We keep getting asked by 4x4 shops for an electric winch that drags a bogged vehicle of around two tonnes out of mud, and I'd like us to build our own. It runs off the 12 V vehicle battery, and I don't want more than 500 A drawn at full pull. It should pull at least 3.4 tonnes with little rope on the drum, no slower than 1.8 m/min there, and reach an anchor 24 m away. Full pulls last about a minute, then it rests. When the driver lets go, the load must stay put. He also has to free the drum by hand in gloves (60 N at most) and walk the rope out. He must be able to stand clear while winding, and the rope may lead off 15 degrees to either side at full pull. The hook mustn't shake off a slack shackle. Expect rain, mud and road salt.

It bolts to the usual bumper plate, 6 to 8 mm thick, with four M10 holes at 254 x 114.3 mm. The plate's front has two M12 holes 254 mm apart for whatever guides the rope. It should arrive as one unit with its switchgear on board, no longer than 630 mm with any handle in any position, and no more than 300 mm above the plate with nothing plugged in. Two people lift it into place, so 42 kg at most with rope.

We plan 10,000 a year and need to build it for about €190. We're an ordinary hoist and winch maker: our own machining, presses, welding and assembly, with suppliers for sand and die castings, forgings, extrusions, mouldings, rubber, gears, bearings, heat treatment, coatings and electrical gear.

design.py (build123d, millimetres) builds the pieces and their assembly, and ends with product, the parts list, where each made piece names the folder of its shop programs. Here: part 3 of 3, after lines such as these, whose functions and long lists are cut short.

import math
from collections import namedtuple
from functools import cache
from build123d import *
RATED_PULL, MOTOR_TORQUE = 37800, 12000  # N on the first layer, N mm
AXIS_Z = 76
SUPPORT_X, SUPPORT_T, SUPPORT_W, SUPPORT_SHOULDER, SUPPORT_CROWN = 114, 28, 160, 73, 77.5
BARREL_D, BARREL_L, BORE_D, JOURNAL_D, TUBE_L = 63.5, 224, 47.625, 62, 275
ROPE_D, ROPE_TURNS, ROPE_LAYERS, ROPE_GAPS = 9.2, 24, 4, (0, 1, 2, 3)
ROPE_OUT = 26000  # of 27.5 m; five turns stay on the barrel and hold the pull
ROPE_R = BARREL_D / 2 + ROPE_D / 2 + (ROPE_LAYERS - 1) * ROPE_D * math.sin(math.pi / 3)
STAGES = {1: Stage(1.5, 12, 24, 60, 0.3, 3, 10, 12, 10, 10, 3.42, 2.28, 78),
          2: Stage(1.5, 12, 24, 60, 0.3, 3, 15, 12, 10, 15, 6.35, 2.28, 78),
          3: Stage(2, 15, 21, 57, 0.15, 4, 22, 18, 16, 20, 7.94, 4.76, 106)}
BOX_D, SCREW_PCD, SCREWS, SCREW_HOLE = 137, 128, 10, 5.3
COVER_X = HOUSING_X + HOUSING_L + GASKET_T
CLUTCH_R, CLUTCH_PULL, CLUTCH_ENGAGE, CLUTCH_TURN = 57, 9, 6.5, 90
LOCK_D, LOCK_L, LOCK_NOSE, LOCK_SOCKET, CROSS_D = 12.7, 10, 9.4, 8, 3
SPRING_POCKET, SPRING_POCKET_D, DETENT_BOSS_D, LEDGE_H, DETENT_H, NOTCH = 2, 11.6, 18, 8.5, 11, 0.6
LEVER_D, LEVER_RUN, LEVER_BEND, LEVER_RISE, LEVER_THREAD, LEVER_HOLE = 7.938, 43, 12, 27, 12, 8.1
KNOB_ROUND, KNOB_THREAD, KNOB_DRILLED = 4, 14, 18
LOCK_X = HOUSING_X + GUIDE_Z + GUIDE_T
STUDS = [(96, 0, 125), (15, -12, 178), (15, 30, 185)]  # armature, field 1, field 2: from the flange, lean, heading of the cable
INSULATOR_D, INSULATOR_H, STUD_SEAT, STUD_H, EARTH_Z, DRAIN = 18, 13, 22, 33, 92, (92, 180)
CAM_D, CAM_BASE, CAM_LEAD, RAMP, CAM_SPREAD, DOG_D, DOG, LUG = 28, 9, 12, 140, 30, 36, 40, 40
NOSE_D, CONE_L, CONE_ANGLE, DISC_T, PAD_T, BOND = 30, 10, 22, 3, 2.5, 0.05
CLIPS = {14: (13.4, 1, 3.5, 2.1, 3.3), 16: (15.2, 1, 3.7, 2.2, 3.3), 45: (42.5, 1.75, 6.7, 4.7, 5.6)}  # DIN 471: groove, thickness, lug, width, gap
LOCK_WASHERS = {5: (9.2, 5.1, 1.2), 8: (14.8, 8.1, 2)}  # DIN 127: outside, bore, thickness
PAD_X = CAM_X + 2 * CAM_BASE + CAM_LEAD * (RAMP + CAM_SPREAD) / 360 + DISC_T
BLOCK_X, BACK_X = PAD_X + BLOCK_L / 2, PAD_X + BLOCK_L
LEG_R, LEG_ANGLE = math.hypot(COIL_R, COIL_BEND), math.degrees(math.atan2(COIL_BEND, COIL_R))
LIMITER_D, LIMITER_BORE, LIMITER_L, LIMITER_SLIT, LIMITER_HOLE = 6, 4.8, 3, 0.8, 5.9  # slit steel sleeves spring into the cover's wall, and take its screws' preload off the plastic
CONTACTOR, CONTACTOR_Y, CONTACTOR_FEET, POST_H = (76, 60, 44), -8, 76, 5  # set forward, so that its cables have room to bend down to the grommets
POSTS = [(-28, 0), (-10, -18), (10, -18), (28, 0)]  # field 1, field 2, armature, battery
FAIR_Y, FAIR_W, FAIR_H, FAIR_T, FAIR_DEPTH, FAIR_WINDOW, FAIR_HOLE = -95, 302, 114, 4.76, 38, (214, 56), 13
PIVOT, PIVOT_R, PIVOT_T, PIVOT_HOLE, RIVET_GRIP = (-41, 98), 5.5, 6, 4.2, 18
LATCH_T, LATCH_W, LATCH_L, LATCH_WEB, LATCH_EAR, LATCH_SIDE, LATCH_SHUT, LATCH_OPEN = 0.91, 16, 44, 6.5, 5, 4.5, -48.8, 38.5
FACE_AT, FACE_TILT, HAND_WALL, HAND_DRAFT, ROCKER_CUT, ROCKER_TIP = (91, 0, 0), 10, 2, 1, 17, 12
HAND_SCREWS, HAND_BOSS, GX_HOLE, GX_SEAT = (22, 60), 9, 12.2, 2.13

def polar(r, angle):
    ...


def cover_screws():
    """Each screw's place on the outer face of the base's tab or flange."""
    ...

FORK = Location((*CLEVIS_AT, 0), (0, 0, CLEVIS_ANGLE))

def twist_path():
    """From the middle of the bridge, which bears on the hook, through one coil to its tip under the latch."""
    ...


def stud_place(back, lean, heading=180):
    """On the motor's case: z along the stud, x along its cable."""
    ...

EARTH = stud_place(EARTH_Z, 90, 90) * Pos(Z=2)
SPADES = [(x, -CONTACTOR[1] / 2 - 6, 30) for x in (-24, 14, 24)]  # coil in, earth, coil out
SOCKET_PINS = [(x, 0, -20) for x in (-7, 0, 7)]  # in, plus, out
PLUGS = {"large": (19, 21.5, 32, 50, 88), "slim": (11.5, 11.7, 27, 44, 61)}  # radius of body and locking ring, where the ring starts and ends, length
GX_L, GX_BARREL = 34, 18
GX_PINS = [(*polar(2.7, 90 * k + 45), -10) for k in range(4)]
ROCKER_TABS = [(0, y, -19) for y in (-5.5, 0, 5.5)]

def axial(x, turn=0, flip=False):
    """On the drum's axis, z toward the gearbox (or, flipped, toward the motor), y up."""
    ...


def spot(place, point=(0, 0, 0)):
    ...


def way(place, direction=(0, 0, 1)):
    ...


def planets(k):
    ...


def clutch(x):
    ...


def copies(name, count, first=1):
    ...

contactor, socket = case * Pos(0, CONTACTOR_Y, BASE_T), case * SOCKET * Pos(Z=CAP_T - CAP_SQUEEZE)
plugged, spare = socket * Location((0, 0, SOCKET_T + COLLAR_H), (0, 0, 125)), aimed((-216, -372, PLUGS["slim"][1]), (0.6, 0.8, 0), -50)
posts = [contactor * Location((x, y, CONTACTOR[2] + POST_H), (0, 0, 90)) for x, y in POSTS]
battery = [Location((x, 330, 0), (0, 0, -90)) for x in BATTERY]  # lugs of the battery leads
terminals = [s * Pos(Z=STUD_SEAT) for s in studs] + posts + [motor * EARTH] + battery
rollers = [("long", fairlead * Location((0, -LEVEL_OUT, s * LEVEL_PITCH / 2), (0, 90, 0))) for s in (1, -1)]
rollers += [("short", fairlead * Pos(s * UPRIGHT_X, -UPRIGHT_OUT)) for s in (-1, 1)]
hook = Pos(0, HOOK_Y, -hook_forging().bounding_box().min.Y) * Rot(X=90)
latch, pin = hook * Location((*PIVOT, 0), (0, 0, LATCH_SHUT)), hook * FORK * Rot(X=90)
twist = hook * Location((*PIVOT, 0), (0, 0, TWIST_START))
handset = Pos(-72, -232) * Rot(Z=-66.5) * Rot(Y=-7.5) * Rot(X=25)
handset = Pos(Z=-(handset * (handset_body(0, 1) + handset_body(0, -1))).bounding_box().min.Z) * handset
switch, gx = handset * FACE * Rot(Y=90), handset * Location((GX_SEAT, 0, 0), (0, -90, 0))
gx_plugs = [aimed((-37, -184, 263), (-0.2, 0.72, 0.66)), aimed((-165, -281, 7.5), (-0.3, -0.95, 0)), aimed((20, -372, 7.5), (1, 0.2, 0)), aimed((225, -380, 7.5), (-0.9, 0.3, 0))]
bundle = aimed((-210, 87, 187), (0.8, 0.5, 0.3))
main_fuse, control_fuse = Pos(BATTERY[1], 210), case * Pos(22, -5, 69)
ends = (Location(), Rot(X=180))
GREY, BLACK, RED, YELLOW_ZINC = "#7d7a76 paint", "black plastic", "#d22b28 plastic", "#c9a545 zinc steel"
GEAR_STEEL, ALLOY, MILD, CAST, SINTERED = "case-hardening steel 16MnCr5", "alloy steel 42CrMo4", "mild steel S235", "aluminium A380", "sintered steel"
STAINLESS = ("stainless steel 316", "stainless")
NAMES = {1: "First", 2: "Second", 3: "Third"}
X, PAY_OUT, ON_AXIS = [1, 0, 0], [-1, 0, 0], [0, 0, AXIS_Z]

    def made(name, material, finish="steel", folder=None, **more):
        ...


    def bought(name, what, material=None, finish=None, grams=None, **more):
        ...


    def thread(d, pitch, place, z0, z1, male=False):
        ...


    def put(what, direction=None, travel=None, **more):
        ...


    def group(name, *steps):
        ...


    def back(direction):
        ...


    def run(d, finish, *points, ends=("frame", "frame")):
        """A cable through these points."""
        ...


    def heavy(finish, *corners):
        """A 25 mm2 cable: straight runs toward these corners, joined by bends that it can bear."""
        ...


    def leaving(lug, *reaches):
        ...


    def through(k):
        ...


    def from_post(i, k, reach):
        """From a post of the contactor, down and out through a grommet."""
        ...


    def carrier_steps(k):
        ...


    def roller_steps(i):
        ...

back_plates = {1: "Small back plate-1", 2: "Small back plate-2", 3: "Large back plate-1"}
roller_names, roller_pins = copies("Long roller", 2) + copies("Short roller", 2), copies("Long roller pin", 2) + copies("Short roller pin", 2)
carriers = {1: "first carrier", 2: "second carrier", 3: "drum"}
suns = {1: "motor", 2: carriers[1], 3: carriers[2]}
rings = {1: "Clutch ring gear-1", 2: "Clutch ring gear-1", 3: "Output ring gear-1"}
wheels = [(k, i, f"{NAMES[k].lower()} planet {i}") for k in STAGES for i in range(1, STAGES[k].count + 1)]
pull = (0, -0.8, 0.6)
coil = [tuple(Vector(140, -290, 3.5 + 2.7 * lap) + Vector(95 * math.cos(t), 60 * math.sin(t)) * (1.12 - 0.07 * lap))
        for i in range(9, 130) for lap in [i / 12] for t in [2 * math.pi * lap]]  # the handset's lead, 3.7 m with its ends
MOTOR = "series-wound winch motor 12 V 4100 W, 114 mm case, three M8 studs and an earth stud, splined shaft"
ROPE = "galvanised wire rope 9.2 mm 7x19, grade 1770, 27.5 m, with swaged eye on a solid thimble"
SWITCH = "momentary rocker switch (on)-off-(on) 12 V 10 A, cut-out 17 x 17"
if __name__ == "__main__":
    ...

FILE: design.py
    product = {
        "name": "12 V vehicle recovery winch, 3,850 kg",
        "yearly": 10000,
        "pieces": {
            **made("Gear support", CAST, GREY, threads=[thread(5, 0.8, Pos(*polar(SCREW_PCD / 2, 360 * k / SCREWS)), SUPPORT_T, SUPPORT_T - 12) for k in range(SCREWS)]),
            **made("Motor support", CAST, GREY), **made("Gear housing", CAST, GREY), **made("Gear cover", CAST, GREY),
            **made("Tie bar", "steel C45", "chrome"), **made("Drum bush", "PA6-GF30", BLACK), **made("Gasket", "card", "dark grey card"),
            **made("Drum tube", ALLOY, "black paint"), **made("Drum flange", "structural steel S355", "black paint"),
            **made("Drive ring", "structural steel S355", "black paint"), **made("Drive sleeve", ALLOY),
            **made("Output ring gear", ALLOY, GREY), **made("Clutch ring gear", ALLOY), **made("Hexagon shaft", ALLOY),
            **{name: entry for n in NAMES.values() for part in (made(f"{n} sun", GEAR_STEEL), made(f"{n} planet", GEAR_STEEL), made(f"{n} pin", GEAR_STEEL, set=True), made(f"{n} drive plate", "steel C45")) for name, entry in part.items()},
            **made("Small back plate", MILD), **made("Large back plate", "steel C45"), **made("Wear plate", "spring steel"), **made("Small thrust washer", "PA6", "white plastic"), **made("Large thrust washer", "PA6", "white plastic"),
            **made("Locking pin", ALLOY), **made("Clutch spring", "spring steel"),
            **made("Clutch lever", "steel C45", "chrome", threads=[thread(8, 1.25, Location((0, LEVER_BEND + LEVER_RISE, LEVER_RUN + LEVER_BEND), (90, 0, 0)), 0, LEVER_THREAD, True)]),
            **made("Clutch knob", "free-cutting steel 11SMnPb30", "chrome", threads=[thread(8, 1.25, Location(), 0, KNOB_THREAD)]),
            **made("Coupling", ALLOY), **made("Keyed cam", ALLOY), **made("Loose cam", ALLOY), **made("Brake plate", SINTERED), **made("Brake block", "steel C45"),
            **made("Brake pad", "bakelite", "brown plastic"), **made("Brake spindle", "steel C45"), **made("Brake spring", "spring steel", flexible=True),
            **made("Socket plate", MILD, "zinc steel"), **made("Box base", "steel DC01", "black paint"), **made("Box cover", "PC-ABS V0", "#8c8985 plastic"), **made("Socket cap", "rubber EPDM", "#3c4146 rubber"),
            **made("Red boot", "rubber EPDM", RED, "boot"), **made("Black boot", "rubber EPDM", BLACK, "boot"), **made("Yellow boot", "rubber EPDM", "#e3c50c plastic", "boot"),
            **made("Fairlead frame", MILD, "zinc steel"), **made("Fairlead cheek", MILD, "zinc steel"), **made("Roller bush", "PA6-GF30", "#c9c9c4 plastic"),
            **made("Long roller", "structural steel S355", "zinc steel"), **made("Short roller", "structural steel S355", "zinc steel"),
            **made("Long roller pin", ALLOY, "zinc steel"), **made("Short roller pin", ALLOY, "zinc steel"),
            **made("Hook", ALLOY, YELLOW_ZINC), **made("Latch", "steel DC01", "zinc steel"), **made("Latch spring", "stainless spring steel 301", flexible=True),
            **made("Handset right", "ABS", BLACK), **made("Handset left", "ABS", BLACK),
            **bought("Motor", MOTOR, "steel", GREY, 8200, threads=[thread(8, 1.25, stud_place(*s), STUD_SEAT, STUD_H, True) for s in STUDS] + [thread(8, 1.25, EARTH, 0, STUD_H - STUD_SEAT, True)]),
            **bought("Motor shaft", MOTOR, "steel", "steel", 110),
            **bought("Contactor", "sealed reversing winch contactor 12 V 450 A", "PA6-GF30", BLACK, 900, threads=[thread(8, 1.25, Pos(x, y, CONTACTOR[2]), POST_H, POST_H + 11, True) for x, y in POSTS]),
            **bought("Wire rope", ROPE, "steel", "zinc steel", 9000), **bought("Rope eye", ROPE, "steel", "zinc steel", 30),
            **bought("Rope lug", "crimp eye for 9.2 mm wire rope, M5", "steel", "zinc steel", 10),
            **bought("Remote socket", "flanged remote control socket 12 V 10 A, 3 pins", "PA6", BLACK, 35),
            **bought("Plug adapter", "remote plug adapter, 3 pins, with pigtail", "PA6", BLACK, 60), **bought("Adapter ring", "remote plug adapter, 3 pins, with pigtail", "PA6", RED, 8),
            **bought("Spare adapter", "slim remote plug adapter, 3 pins, with pigtail", "PA6", BLACK, 30), **bought("Spare adapter ring", "slim remote plug adapter, 3 pins, with pigtail", "PA6", RED, 4),
            **bought("Lead plug", "GX aviation plug GX12-4, 4 contacts, 5 mm cable, 125 V, 5 A", "zinc alloy, nickel plated", "nickel", 12.6),
            **bought("Lead socket", "GX12-4 in-line cable socket, 4 pins, 5 mm cable, 125 V, 5 A", "zinc alloy, nickel plated", "nickel", 12),
            **bought("Handset socket", "long-barrel M12 panel socket, 4 pins, 125 V, 5 A", "zinc alloy, nickel plated", "nickel", 10, threads=[thread(12, 1, Location(), 0, GX_BARREL, True)]),
            **bought("Handset nut", "panel nut M12 x 1", "brass, nickel plated", "nickel", 1, threads=[thread(12, 1, Location(), 0, 2)]),
            **bought("Switch", SWITCH, "pa66", BLACK, 4), **bought("Rocker", SWITCH, "pa66", RED, 1),
            **bought("Cable lug", "bare ring terminal 25 mm2, M8", "copper, tinned", "tin", 6.6),
            **bought("Grommet", "rubber grommet for a 14 mm hole, 14 x 10, 1.5 mm panel", "rubber", "black rubber", 1.1, flexible=True),
            **bought("Small grommet", "rubber grommet for a 6 mm hole, 6 x 4, 1.5 mm panel", "rubber", "black rubber", 0.3, flexible=True),
            **{name: entry for k, s in STAGES.items() for name, entry in bought(f"{NAMES[k]} bush", f"wrapped composite bush {s.pin} x {s.pin + 2} x {s.bush}", "mild steel strip with sintered bronze and PTFE lining", "tin-plated steel", s.pin * s.bush / 40).items()},
            **bought("Shaft bush", "flanged plastic bush 6 x 8 x 6", "PA6", BLACK, 0.3),
            **{name: entry for n, k, g in (("Roller", 14, 0.65), ("Brake", 16, 0.76), ("Sleeve", 45, 7.2)) for name, entry in bought(f"{n} circlip", f"shaft circlip DIN 471 {k} x {CLIPS[k][1]}, groove {CLIPS[k][0]} x {CLIPS[k][1] + 0.1:g}", "spring steel", "zinc steel", g, flexible=True).items()},
            **bought("Lever pin", "slotted spring pin ISO 8752 3 x 12, heavy duty, 6.32 kN", "spring steel", "oiled spring steel", 0.4, flexible=True),
            **bought("Detent pin", "slotted spring pin ISO 8752 3 x 16, heavy duty, 6.32 kN", "spring steel", "oiled spring steel", 0.5, flexible=True),
            **bought("Clevis pin", "clevis pin 12 x 45, alloy steel hardened to 42 HRC, 3.2 mm cross hole", ALLOY, YELLOW_ZINC, 47),
            **bought("Split pin", "split pin 3.2 x 20, legs opened after fitting", "mild steel", YELLOW_ZINC, 1, set=True),
            **bought("Dowel", "hardened dowel pin 5 m6 x 20, steel, ISO 8734", "hardened steel, 60 HRC", "ground steel", 3.08),
            **bought("Centring dowel", "hardened dowel pin 3 m6 x 16, steel, ISO 8734", "hardened steel, 60 HRC", "ground steel", 0.89),
            # Machine screws without a lock washer or lock nut, and the clutch knob, are fitted with thread-locking compound; the motor sits on flange sealant.
            **bought("Latch rivet", f"RIVET 4x{RIVET_GRIP}"), **bought("Drum seal", "ORING 62x3", "rubber NBR"), **bought("Lever seal", "ORING 8x1", "rubber NBR"), **bought("Tie screw", "ISO4762 M8x25", *STAINLESS), **bought("Gearbox screw", "ISO4762 M5x100", finish="zinc steel"),
            **bought("Motor bolt", "ISO4017 M6x150"), **bought("Anchor screw", "ISO7380 M5x8"), **bought("Base screw", "ISO7380 M5x12", *STAINLESS),
            **bought("Contactor screw", "ISO7380 M5x12"), **bought("Contactor nut", "ISO7040 M5"), **bought("Cover screw", "ISO7045 M4x8", *STAINLESS), **bought("Clinch nut", "CLINCH M4"),
            **bought("Cover sleeve", f"slit compression limiter sleeve M4 x {LIMITER_L}, bore {LIMITER_BORE}, outside {LIMITER_D}", *STAINLESS, 0.23, flexible=True),
            **bought("Handset screw", "TAPPING 2.9x13"), **bought("Socket screw", "ISO7045 M3x10"), **bought("Terminal nut", "ISO4032 M8", *STAINLESS),
            **{name: entry for n, k, metal, g in (("Anchor", 5, ("zinc steel", "zinc steel"), 0.4), ("Base", 5, STAINLESS, 0.4), ("Terminal", 8, STAINLESS, 1.6)) for d, bore, t in [LOCK_WASHERS[k]]
               for name, entry in bought(f"{n} washer", f"spring lock washer M{k}, DIN 127 B, {bore} x {d} x {t}", *metal, g).items()},
            **bought("Main fuse", "in-line holder with cable clamps and slow-blow bolt-down fuse 32 V 400 A", "PA6-GF30", BLACK, 110),
            **bought("Control fuse", "in-line holder with blade fuse 32 V 5 A", "PVC", BLACK, 6),
        },
        "bodies": {
            # With the clutch pulled, the clutch ring gear spins and the drum pays out freely; here the ring stands with the frame
            "frame": ["Gear support-1"],
            # The coupling has 100 degrees of lost motion on the keyed cam's dogs; here they turn as one
            "motor": ["Motor shaft-1", "Coupling-1", "Brake spindle-1", "Keyed cam-1", "Brake plate-1", "Brake pad-2", "Brake spring-1", *copies("Brake circlip", 2), "Hexagon shaft-1", "First sun-1"],
            "brake cam": ["Loose cam-1", "Brake pad-1"],
            "first carrier": ["First drive plate-1", *copies("First pin", 3), back_plates[1], "Wear plate-1", "Second sun-1"],
            "second carrier": ["Second drive plate-1", *copies("Second pin", 3), back_plates[2], "Third sun-1"],
            "drum": ["Drum tube-1", *copies("Drum flange", 2), "Drive ring-1", "Wire rope-1", "Rope lug-1", "Anchor washer-1", "Anchor screw-1", "Brake block-1",
                     "Drive sleeve-1", "Sleeve circlip-1", "Third drive plate-1", *copies("Third pin", 4), back_plates[3]],
            **{name: [f"{NAMES[k]} planet-{i}", f"{NAMES[k]} bush-{i}"] for k, i, name in wheels},
            "clutch": ["Locking pin-1", "Clutch lever-1", "Clutch knob-1", "Lever pin-1", "Detent pin-1"],
            **{f"roller {i + 1}": [name, *copies("Roller bush", 2, 2 * i + 1)] for i, name in enumerate(roller_names)},
            "hook": ["Hook-1", "Latch rivet-1", "Latch spring-1", "Clevis pin-1", "Split pin-1", "Rope eye-1"],
            "latch": ["Latch-1"],
            "rocker": ["Rocker-1"],
        },
        "joins": [
            *[[name, "Drum tube-1", "weld"] for name in (*copies("Drum flange", 2), "Drive ring-1")],  # MIG
            *[[name, "Fairlead frame-1", "weld"] for name in copies("Fairlead cheek", 2)],
            ["Wire rope-1", "Drum tube-1", "linked"], ["Wire rope-1", "Rope lug-1", "crimp"], ["Rope eye-1", "Clevis pin-1", "linked"],  # coil, free length and eye are one rope
            *[[f"{NAMES[k]} bush-{i}", f"{NAMES[k]} planet-{i}", "press"] for k, i, _ in wheels],
            *[[f"{NAMES[k]} pin-{i}", plate, "stake"] for k, i, _ in wheels for plate in (f"{NAMES[k]} drive plate-1", back_plates[k])],
            ["Brake pad-1", "Loose cam-1", "glue"], ["Brake pad-2", "Brake plate-1", "glue"], ["Brake block-1", "Drum tube-1", "press"], ["Shaft bush-1", "Gear cover-1", "press"],
            ["Drum bush-1", "Gear support-1", "press"], ["Drum bush-2", "Motor support-1", "press"], *[[f"Roller bush-{i + 1}", roller_names[i // 2], "press"] for i in range(8)],
            *[[name, "Gear support-1", "press"] for name in copies("Dowel", 6)], *[[name, "Gear housing-1", "press"] for name in copies("Centring dowel", 4)],
            ["Lever pin-1", "Locking pin-1", "press"], ["Lever pin-1", "Clutch lever-1", "press"], ["Detent pin-1", "Clutch lever-1", "press"],  # spring pins, 3.4 across when free, drawn as fitted
            *[[f"{colour} boot-1", "Motor-1", "press"] for colour in ("Red", "Black", "Yellow")],  # stretched over the insulators by hand
            ["Plug adapter-1", "Remote socket-1", "press"],  # a connector that is plugged in by hand; with it out, the rubber cap goes on the collar
            ["Switch-1", "Handset right-1", "snap"], ["Switch-1", "Handset left-1", "snap"], *[[name, "Box base-1", "press"] for name in copies("Clinch nut", 4)],
            *[[name, "Box cover-1", "press"] for name in copies("Cover sleeve", 4)],
        ],
        "joints": [
            {"name": "motor", "type": "hinge", "on": "frame", "moves": "motor", "at": ON_AXIS, "axis": PAY_OUT, "holds_by": ["Brake pad-1", "Brake block-1"]},
            *[{"name": name, "type": "hinge", "on": "frame", "moves": name, "at": ON_AXIS, "axis": PAY_OUT} for name in carriers.values()],
            *[{"name": name, "type": "hinge", "on": carriers[k], "moves": name, "at": spot(planets(k)[i - 1]), "axis": PAY_OUT} for k, i, name in wheels],
            # The coupling's lugs draw the brake off whenever the motor pays out, and drag draws it off in winding in; here it is moved by itself
            {"name": "brake", "type": "screw", "on": "motor", "moves": "brake cam", "at": ON_AXIS, "axis": X, "pitch": CAM_LEAD, "range": [-CAM_SPREAD, 0]},
            {"name": "clutch", "type": "turn-slide", "on": "frame", "moves": "clutch", "at": spot(clutch(LOCK_X)), "axis": X, "range": {"slide": [0, CLUTCH_PULL], "turn": [0, CLUTCH_TURN]}, "after": {"clutch.slide": CLUTCH_PULL}, "holds_by": ["Detent pin-1", "Gear cover-1"]},
            # The rope turns whichever roller it bears on; here each turns by itself
            *[{"name": f"roller {i + 1}", "type": "hinge", "on": "frame", "moves": f"roller {i + 1}", "at": spot(p), "axis": way(p)} for i, (_, p) in enumerate(rollers)],
            # The hook has no guide: it goes where its rope is led, and swings on its pin. The slide is one line of pull
            {"name": "hook", "type": "slide", "on": "frame", "moves": "hook", "at": spot(pin), "axis": pull, "range": [0, ROPE_OUT], "holds_by": "load"},
            {"name": "latch", "type": "hinge", "on": "hook", "moves": "latch", "at": spot(latch), "axis": way(latch, (0, 0, -1)), "range": [0, LATCH_OPEN]},
            {"name": "rocker", "type": "hinge", "on": "frame", "moves": "rocker", "at": spot(switch), "axis": way(switch, (1, 0, 0)), "range": [-ROCKER_TIP, ROCKER_TIP]},
        ],
        "couples": [
            *[{"follows": carriers[k], "drive": suns[k], "ratio": s.sun / (s.sun + s.ring), "planet": True, "between": [f"{NAMES[k]} planet-1", f"{NAMES[k]} sun-1"]} for k, s in STAGES.items()],
            *[{"follows": name, "drive": carriers[k], "ratio": -STAGES[k].ring / STAGES[k].planet, "planet": True, "between": [f"{NAMES[k]} planet-{i}", rings[k]]} for k, i, name in wheels],
            {"follows": "hook", "drive": "drum", "ratio": math.radians(ROPE_R), "cable": True},
        ],
        "stops": [
            {"joint": "clutch.slide", "at": 0, "between": ["Locking pin-1", "Gear housing-1"]},
            {"joint": "clutch.slide", "at": CLUTCH_PULL, "between": ["Locking pin-1", "Gear cover-1"]},
            {"joint": "clutch.turn", "at": CLUTCH_TURN, "between": ["Detent pin-1", "Gear cover-1"]},
            {"joint": "brake", "at": 0, "between": ["Brake pad-1", "Brake block-1"]},
            {"joint": "brake", "at": -CAM_SPREAD, "between": ["Loose cam-1", "Keyed cam-1"]},
            {"joint": "latch", "at": 0, "between": ["Latch-1", "Hook-1"]},
        ],
        "springs": [
            {"copy": "Clutch spring-1", "from": ["clutch", spot(clutch(LOCK_X + LOCK_L))], "to": ["frame", spot(clutch(COVER_X + SPRING_POCKET))]},
            {"copy": "Brake spring-1", "from": ["brake cam", spot(axial(PAD_X + CONE_L - 4, -LEG_ANGLE), (LEG_R, 0, 0))], "to": ["motor", spot(axial(BACK_X - CONE_L + 4, LEG_ANGLE), (LEG_R, 0, 0))]},
            {"copy": "Latch spring-1", "from": ["hook", spot(twist, twist_path()[0] @ 0)], "to": ["latch", spot(twist, twist_path()[-1] @ 1)]},
        ],

        "cables": [
            run(ROPE_D, "zinc steel", (-72, 15, AXIS_Z - ROPE_R + 6), (-72, -10, AXIS_Z - ROPE_R + 1), (-72, FAIR_Y - 9, 57), (-72, FAIR_Y - 39, 60), spot(pin, (-3, -11, -3)), ends=("drum", "hook")),
            heavy("#c8241f rubber", *leaving(terminals[0], 55), (-245, 77, 154), (-208, 89, 183), (-162, 152, 189), (-61, 175, 197), *from_post(2, 2, 36)[::-1]),
            heavy("black rubber", *leaving(terminals[1], 50), (-231, -6, 198), (-213, 87, 193), (-180, 121, 197), (69, 208, 225), *from_post(0, 0, 22)[::-1]),
            heavy("black rubber", *leaving(terminals[2], 136), (-195, 88, 190), (-169, 125, 187), (-147, 145, 194), (-4, 187, 219), *from_post(1, 1, 18)[::-1]),
            heavy("#c8241f rubber", *from_post(3, 3, 29), (-42, 123, 214), (-33, 195, 232), spot(main_fuse, (0, -100, 14)), spot(main_fuse, (0, -53, 14))),
            heavy("#c8241f rubber", spot(main_fuse, (0, 53, 14)), spot(main_fuse, (0, 65, 14)), *leaving(battery[1], 37)[::-1]),
            heavy("black rubber", *leaving(terminals[7], 71), *leaving(battery[0], 110)[::-1]),
            run(3.5, "black rubber", spot(contactor, SPADES[1]), *[spot(contactor, p) for p in ((0, -44, 43), (0, -18, 65), (0, 37, 54))], *through(4), (-76, 102, 185), (-108, 116, 199), (-160, 100, 189),
                (-210, 81, 177), (-222, 75, 159), (-207, 68, 116), (-218, 66, 76), spot(terminals[7], (10, 0, 3))),
            run(2, "white plastic", *[spot(bundle, polar(13, a)) for a in range(0, 361, 45)]),  # cable tie
            run(2, "#c8241f rubber", spot(posts[3], (10, 0, 3)), spot(control_fuse, (13, 16, -8)), spot(control_fuse, (7, 24, 3)), spot(control_fuse, (0, 14, 7))),
            run(2, "#c8241f rubber", spot(control_fuse, (0, -14, 7)), spot(control_fuse, (-4, -22, 6)), spot(socket, SOCKET_PINS[1])),
            *[run(2, colour, spot(socket, SOCKET_PINS[k]), spot(contactor, (SPADES[k][0], -46, 46)), spot(contactor, SPADES[k])) for k, colour in ((0, "blue rubber"), (2, "green rubber"))],
            run(5, "black rubber", spot(plugged, (0, 0, PLUGS["large"][-1] - 1)), spot(plugged, (-2, -1, PLUGS["large"][-1] + 7)), spot(gx_plugs[0], (0, 0, GX_L + 8)), spot(gx_plugs[0], (0, 0, GX_L - 1))),
            run(5, "black rubber", spot(spare, (0, 0, PLUGS["slim"][-1] - 1)), spot(gx_plugs[1], (0, 0, GX_L - 1))),
            run(5, "black rubber", spot(gx_plugs[2], (0, 0, GX_L - 1)), (95, -357, 6), *coil, (158, -318, 38), (172, -338, 22), (173, -354, 12), spot(gx_plugs[3], (0, 0, GX_L + 14)), spot(gx_plugs[3], (0, 0, GX_L - 1))),
            *[run(1.2, "blue rubber", spot(gx, GX_PINS[k]), spot(handset, (HAND_SCREWS[0], 7, 1.5 * k - 1.5)), spot(handset, (HAND_SCREWS[1], 7, 1.5 * k - 1.5)), spot(switch, ROCKER_TABS[k])) for k in range(3)],
        ],
        "order": [
            group("weldment", put("Drum tube-1"), put("Drum flange-1", X, 40), put("Drum flange-2", back(X), 40), put("Drive ring-1", X, 30)),
            group("plate", put("Brake plate-1"), put("Brake pad-2", back(X), 15)),
            group("cam", put("Loose cam-1"), put("Brake pad-1", X, 15)),

            group("brake", put("Brake spindle-1"), put("Brake circlip-2", X, 25), put("@plate", back(X), 80), put("Brake spring-1", back(X), 80), put("Brake block-1", back(X), 80),
                  put("@cam", back(X), 60), put("Keyed cam-1", back(X), 30), put("Brake circlip-1", back(X), 10), put("Hexagon shaft-1", X, 20)),
            group("drum", put("@weldment"), put("@brake", back(X), 400)),
            group("motor end", put("Motor support-1"), put("Drum seal-2", X, 30), put("Drum bush-2", X, 30)),
            *[step for k in STAGES for step in carrier_steps(k)],
            group("housing", put("Gear housing-1"), put(copies("Centring dowel", 2), back(X), 15), put(copies("Centring dowel", 2, 3), X, 20)),
            group("sleeve", put("Drive sleeve-1"), put("Sleeve circlip-1", X, 15)),
            group("lever", put("Gear cover-1"), put("Shaft bush-1", back(X), 15), put("Clutch lever-1", X, 50), put("Detent pin-1", (0, -1, 0), 25), put("Lever seal-1", back(X), 40), put("Clutch spring-1", back(X), 40),
                  put("Locking pin-1", back(X), 20), put("Lever pin-1", (0, -1, 0), 20), put("Clutch knob-1", (0, 0, 1), 20)),
            group("motor unit", put(["Motor-1", "Motor shaft-1"]), put("Coupling-1", X, 30)),
            group("cover", put("Box cover-1"), *[put(f"Cover sleeve-{i + 1}", way(p), 8) for i, p in enumerate(cover_screws())],
                  put("Socket cap-1", way(socket), 15), put("Socket plate-1", (0, 0, -1), 90), put("Remote socket-1", way(socket), 30), put(copies("Socket screw", 4), way(socket), 20)),
            group("floor", put("Box base-1"), *[put(f"Clinch nut-{i + 1}", way(p, (0, 0, -1)), 6) for i, p in enumerate(cover_screws())], put([*copies("Grommet", 4), "Small grommet-1"], (0, 1, 0), 12),
                  put("Contactor-1", (0, 0, 1), 50), put(copies("Contactor screw", 2), (0, 0, -1), 15), put(copies("Contactor nut", 2), (0, 0, 1), 55)),
            put("Gear support-1"), put(copies("Dowel", 6), X, 15), put("Drum seal-1", back(X), 30), put("Drum bush-1", back(X), 30), put("@drum", back(X), 130),
            put(copies("Tie bar", 2), back(X), 40), put(copies("Tie screw", 2), X, 40), put("@motor end", back(X), 40), put(copies("Tie screw", 2, 3), back(X), 40),
            *[put(name, X, 130) for name in ("@sleeve", "Output ring gear-1", "@Third carrier", "Third sun-1", "Large thrust washer-1", "@Second carrier", "Second sun-1", "Small thrust washer-2",
                                             "@First carrier", "First sun-1", "Small thrust washer-1", "Clutch ring gear-1", "@housing", "Gasket-1", "@lever")],
            put(copies("Gearbox screw", SCREWS), X, 105), put("@motor unit", back(X), 70), put(copies("Motor bolt", 2), back(X), 155),
            put("@floor", (0, 0, 1), 30), put(copies("Base washer", 4), (0, 0, 1), 20), put(copies("Base screw", 4), (0, 0, 1), 20),
            *[put(f"{name}-{i + 1}", way(t), 20) for i, t in enumerate(terminals[:8]) for name in ("Cable lug", "Terminal washer", "Terminal nut")],
            put([*copies("Cable lug", 2, 9), "Main fuse-1", "Control fuse-1"], (0, 0, 1), 20),
            put(["Red boot-1", "Black boot-1", "Yellow boot-1"], in_place="threaded"),  # they wait on their cables, and are pulled over the nuts
            put("@cover", (0, 0, 1), 90), *[put(f"Cover screw-{i + 1}", way(p), 15) for i, p in enumerate(cover_screws())],
            put(["Plug adapter-1", "Adapter ring-1"], way(socket), 25),
            *[group(f"roller {i + 1}", put(name), *[put(f"Roller bush-{2 * i + j + 1}", way(rollers[i][1] * ends[j], (0, 0, -1)), 25) for j in (0, 1)]) for i, name in enumerate(roller_names)],
            group("fairlead weldment", put("Fairlead frame-1"), put(copies("Fairlead cheek", 2), (0, -1, 0), 90)),
            group("fairlead", put("@fairlead weldment"), *[step for i in range(4) for step in roller_steps(i)]),
            put("@fairlead", (0, -1, 0), 60), put("Rope lug-1", X, 10), put("Anchor washer-1", X, 10), put("Anchor screw-1", X, 15),
            put(["Wire rope-1", "Rope eye-1"], in_place="wound"),  # the lug is crimped on the rope before it is screwed down
            group("hook", put("Hook-1"), put("Latch spring-1", X, 20), put("Latch-1", turn={"at": spot(latch), "axis": way(latch, (0, 0, -1)), "angle": LATCH_OPEN}, path=[[13, 0, 0], [0, -30, 0]]), put("Latch rivet-1", (0, -1, 0), 25)),
            put("@hook", (0, -1, 0), 40), put("Clevis pin-1", way(pin), 50), put("Split pin-1", (0, -1, 0), 22),
            group("handset", put("Handset right-1"), put("Handset socket-1", way(handset, (0, 0, -1)), 25), put("Handset left-1", way(handset, (0, 0, -1)), 40), put(copies("Handset screw", 2), way(handset, (0, 0, -1)), 30),
                  put("Handset nut-1", way(gx), 20), put(["Switch-1", "Rocker-1"], way(switch), 25)),
            put("@handset", (0, 0, 1), 60), put(["Spare adapter-1", "Spare adapter ring-1"], (0, 0, 1), 40), put([*copies("Lead plug", 3), "Lead socket-1"], (0.5, 0, 1), 30),
        ],
        "show": [
            {"move": {"rocker": -ROCKER_TIP, "brake": -CAM_SPREAD}, "seconds": 0.4}, {"move": {"motor": 40000, "roller 2": 650}, "seconds": 2, "steady": True},
            {"move": {"rocker": 0, "latch": LATCH_OPEN}, "seconds": 0.5}, {"move": {"rocker": ROCKER_TIP, "latch": 0}, "seconds": 0.4},
            {"move": {"motor": 0, "roller 2": 0}, "seconds": 2, "steady": True}, {"move": {"rocker": 0, "brake": 0, "clutch.slide": CLUTCH_PULL}, "seconds": 0.5},
            {"move": {"clutch.turn": CLUTCH_TURN}, "seconds": 0.5},
        ],
        "stands": False,
        "mounted": ["Gear support-1", "Motor support-1", "Fairlead frame-1"],
        "beside": ["Handset right-1", "Handset left-1"],
        "carries": [{"on": ["Hook-1"], "newtons": RATED_PULL, "way": way(hook * FORK, (-1, 0, 0))}],
        "spec": {"volts": 12, "watts": 5100, "grams": 38300, "mates": [["Gear support-1", "holes 114.3"], ["Motor support-1", "holes 114.3"], ["Fairlead frame-1", "holes 254"]],
                 "work": [{"drive": "motor", "by": "motor", "out": "drum", "newtons": round(RATED_PULL * (BARREL_D + ROPE_D) / 2), "rated": MOTOR_TORQUE}]},
    }
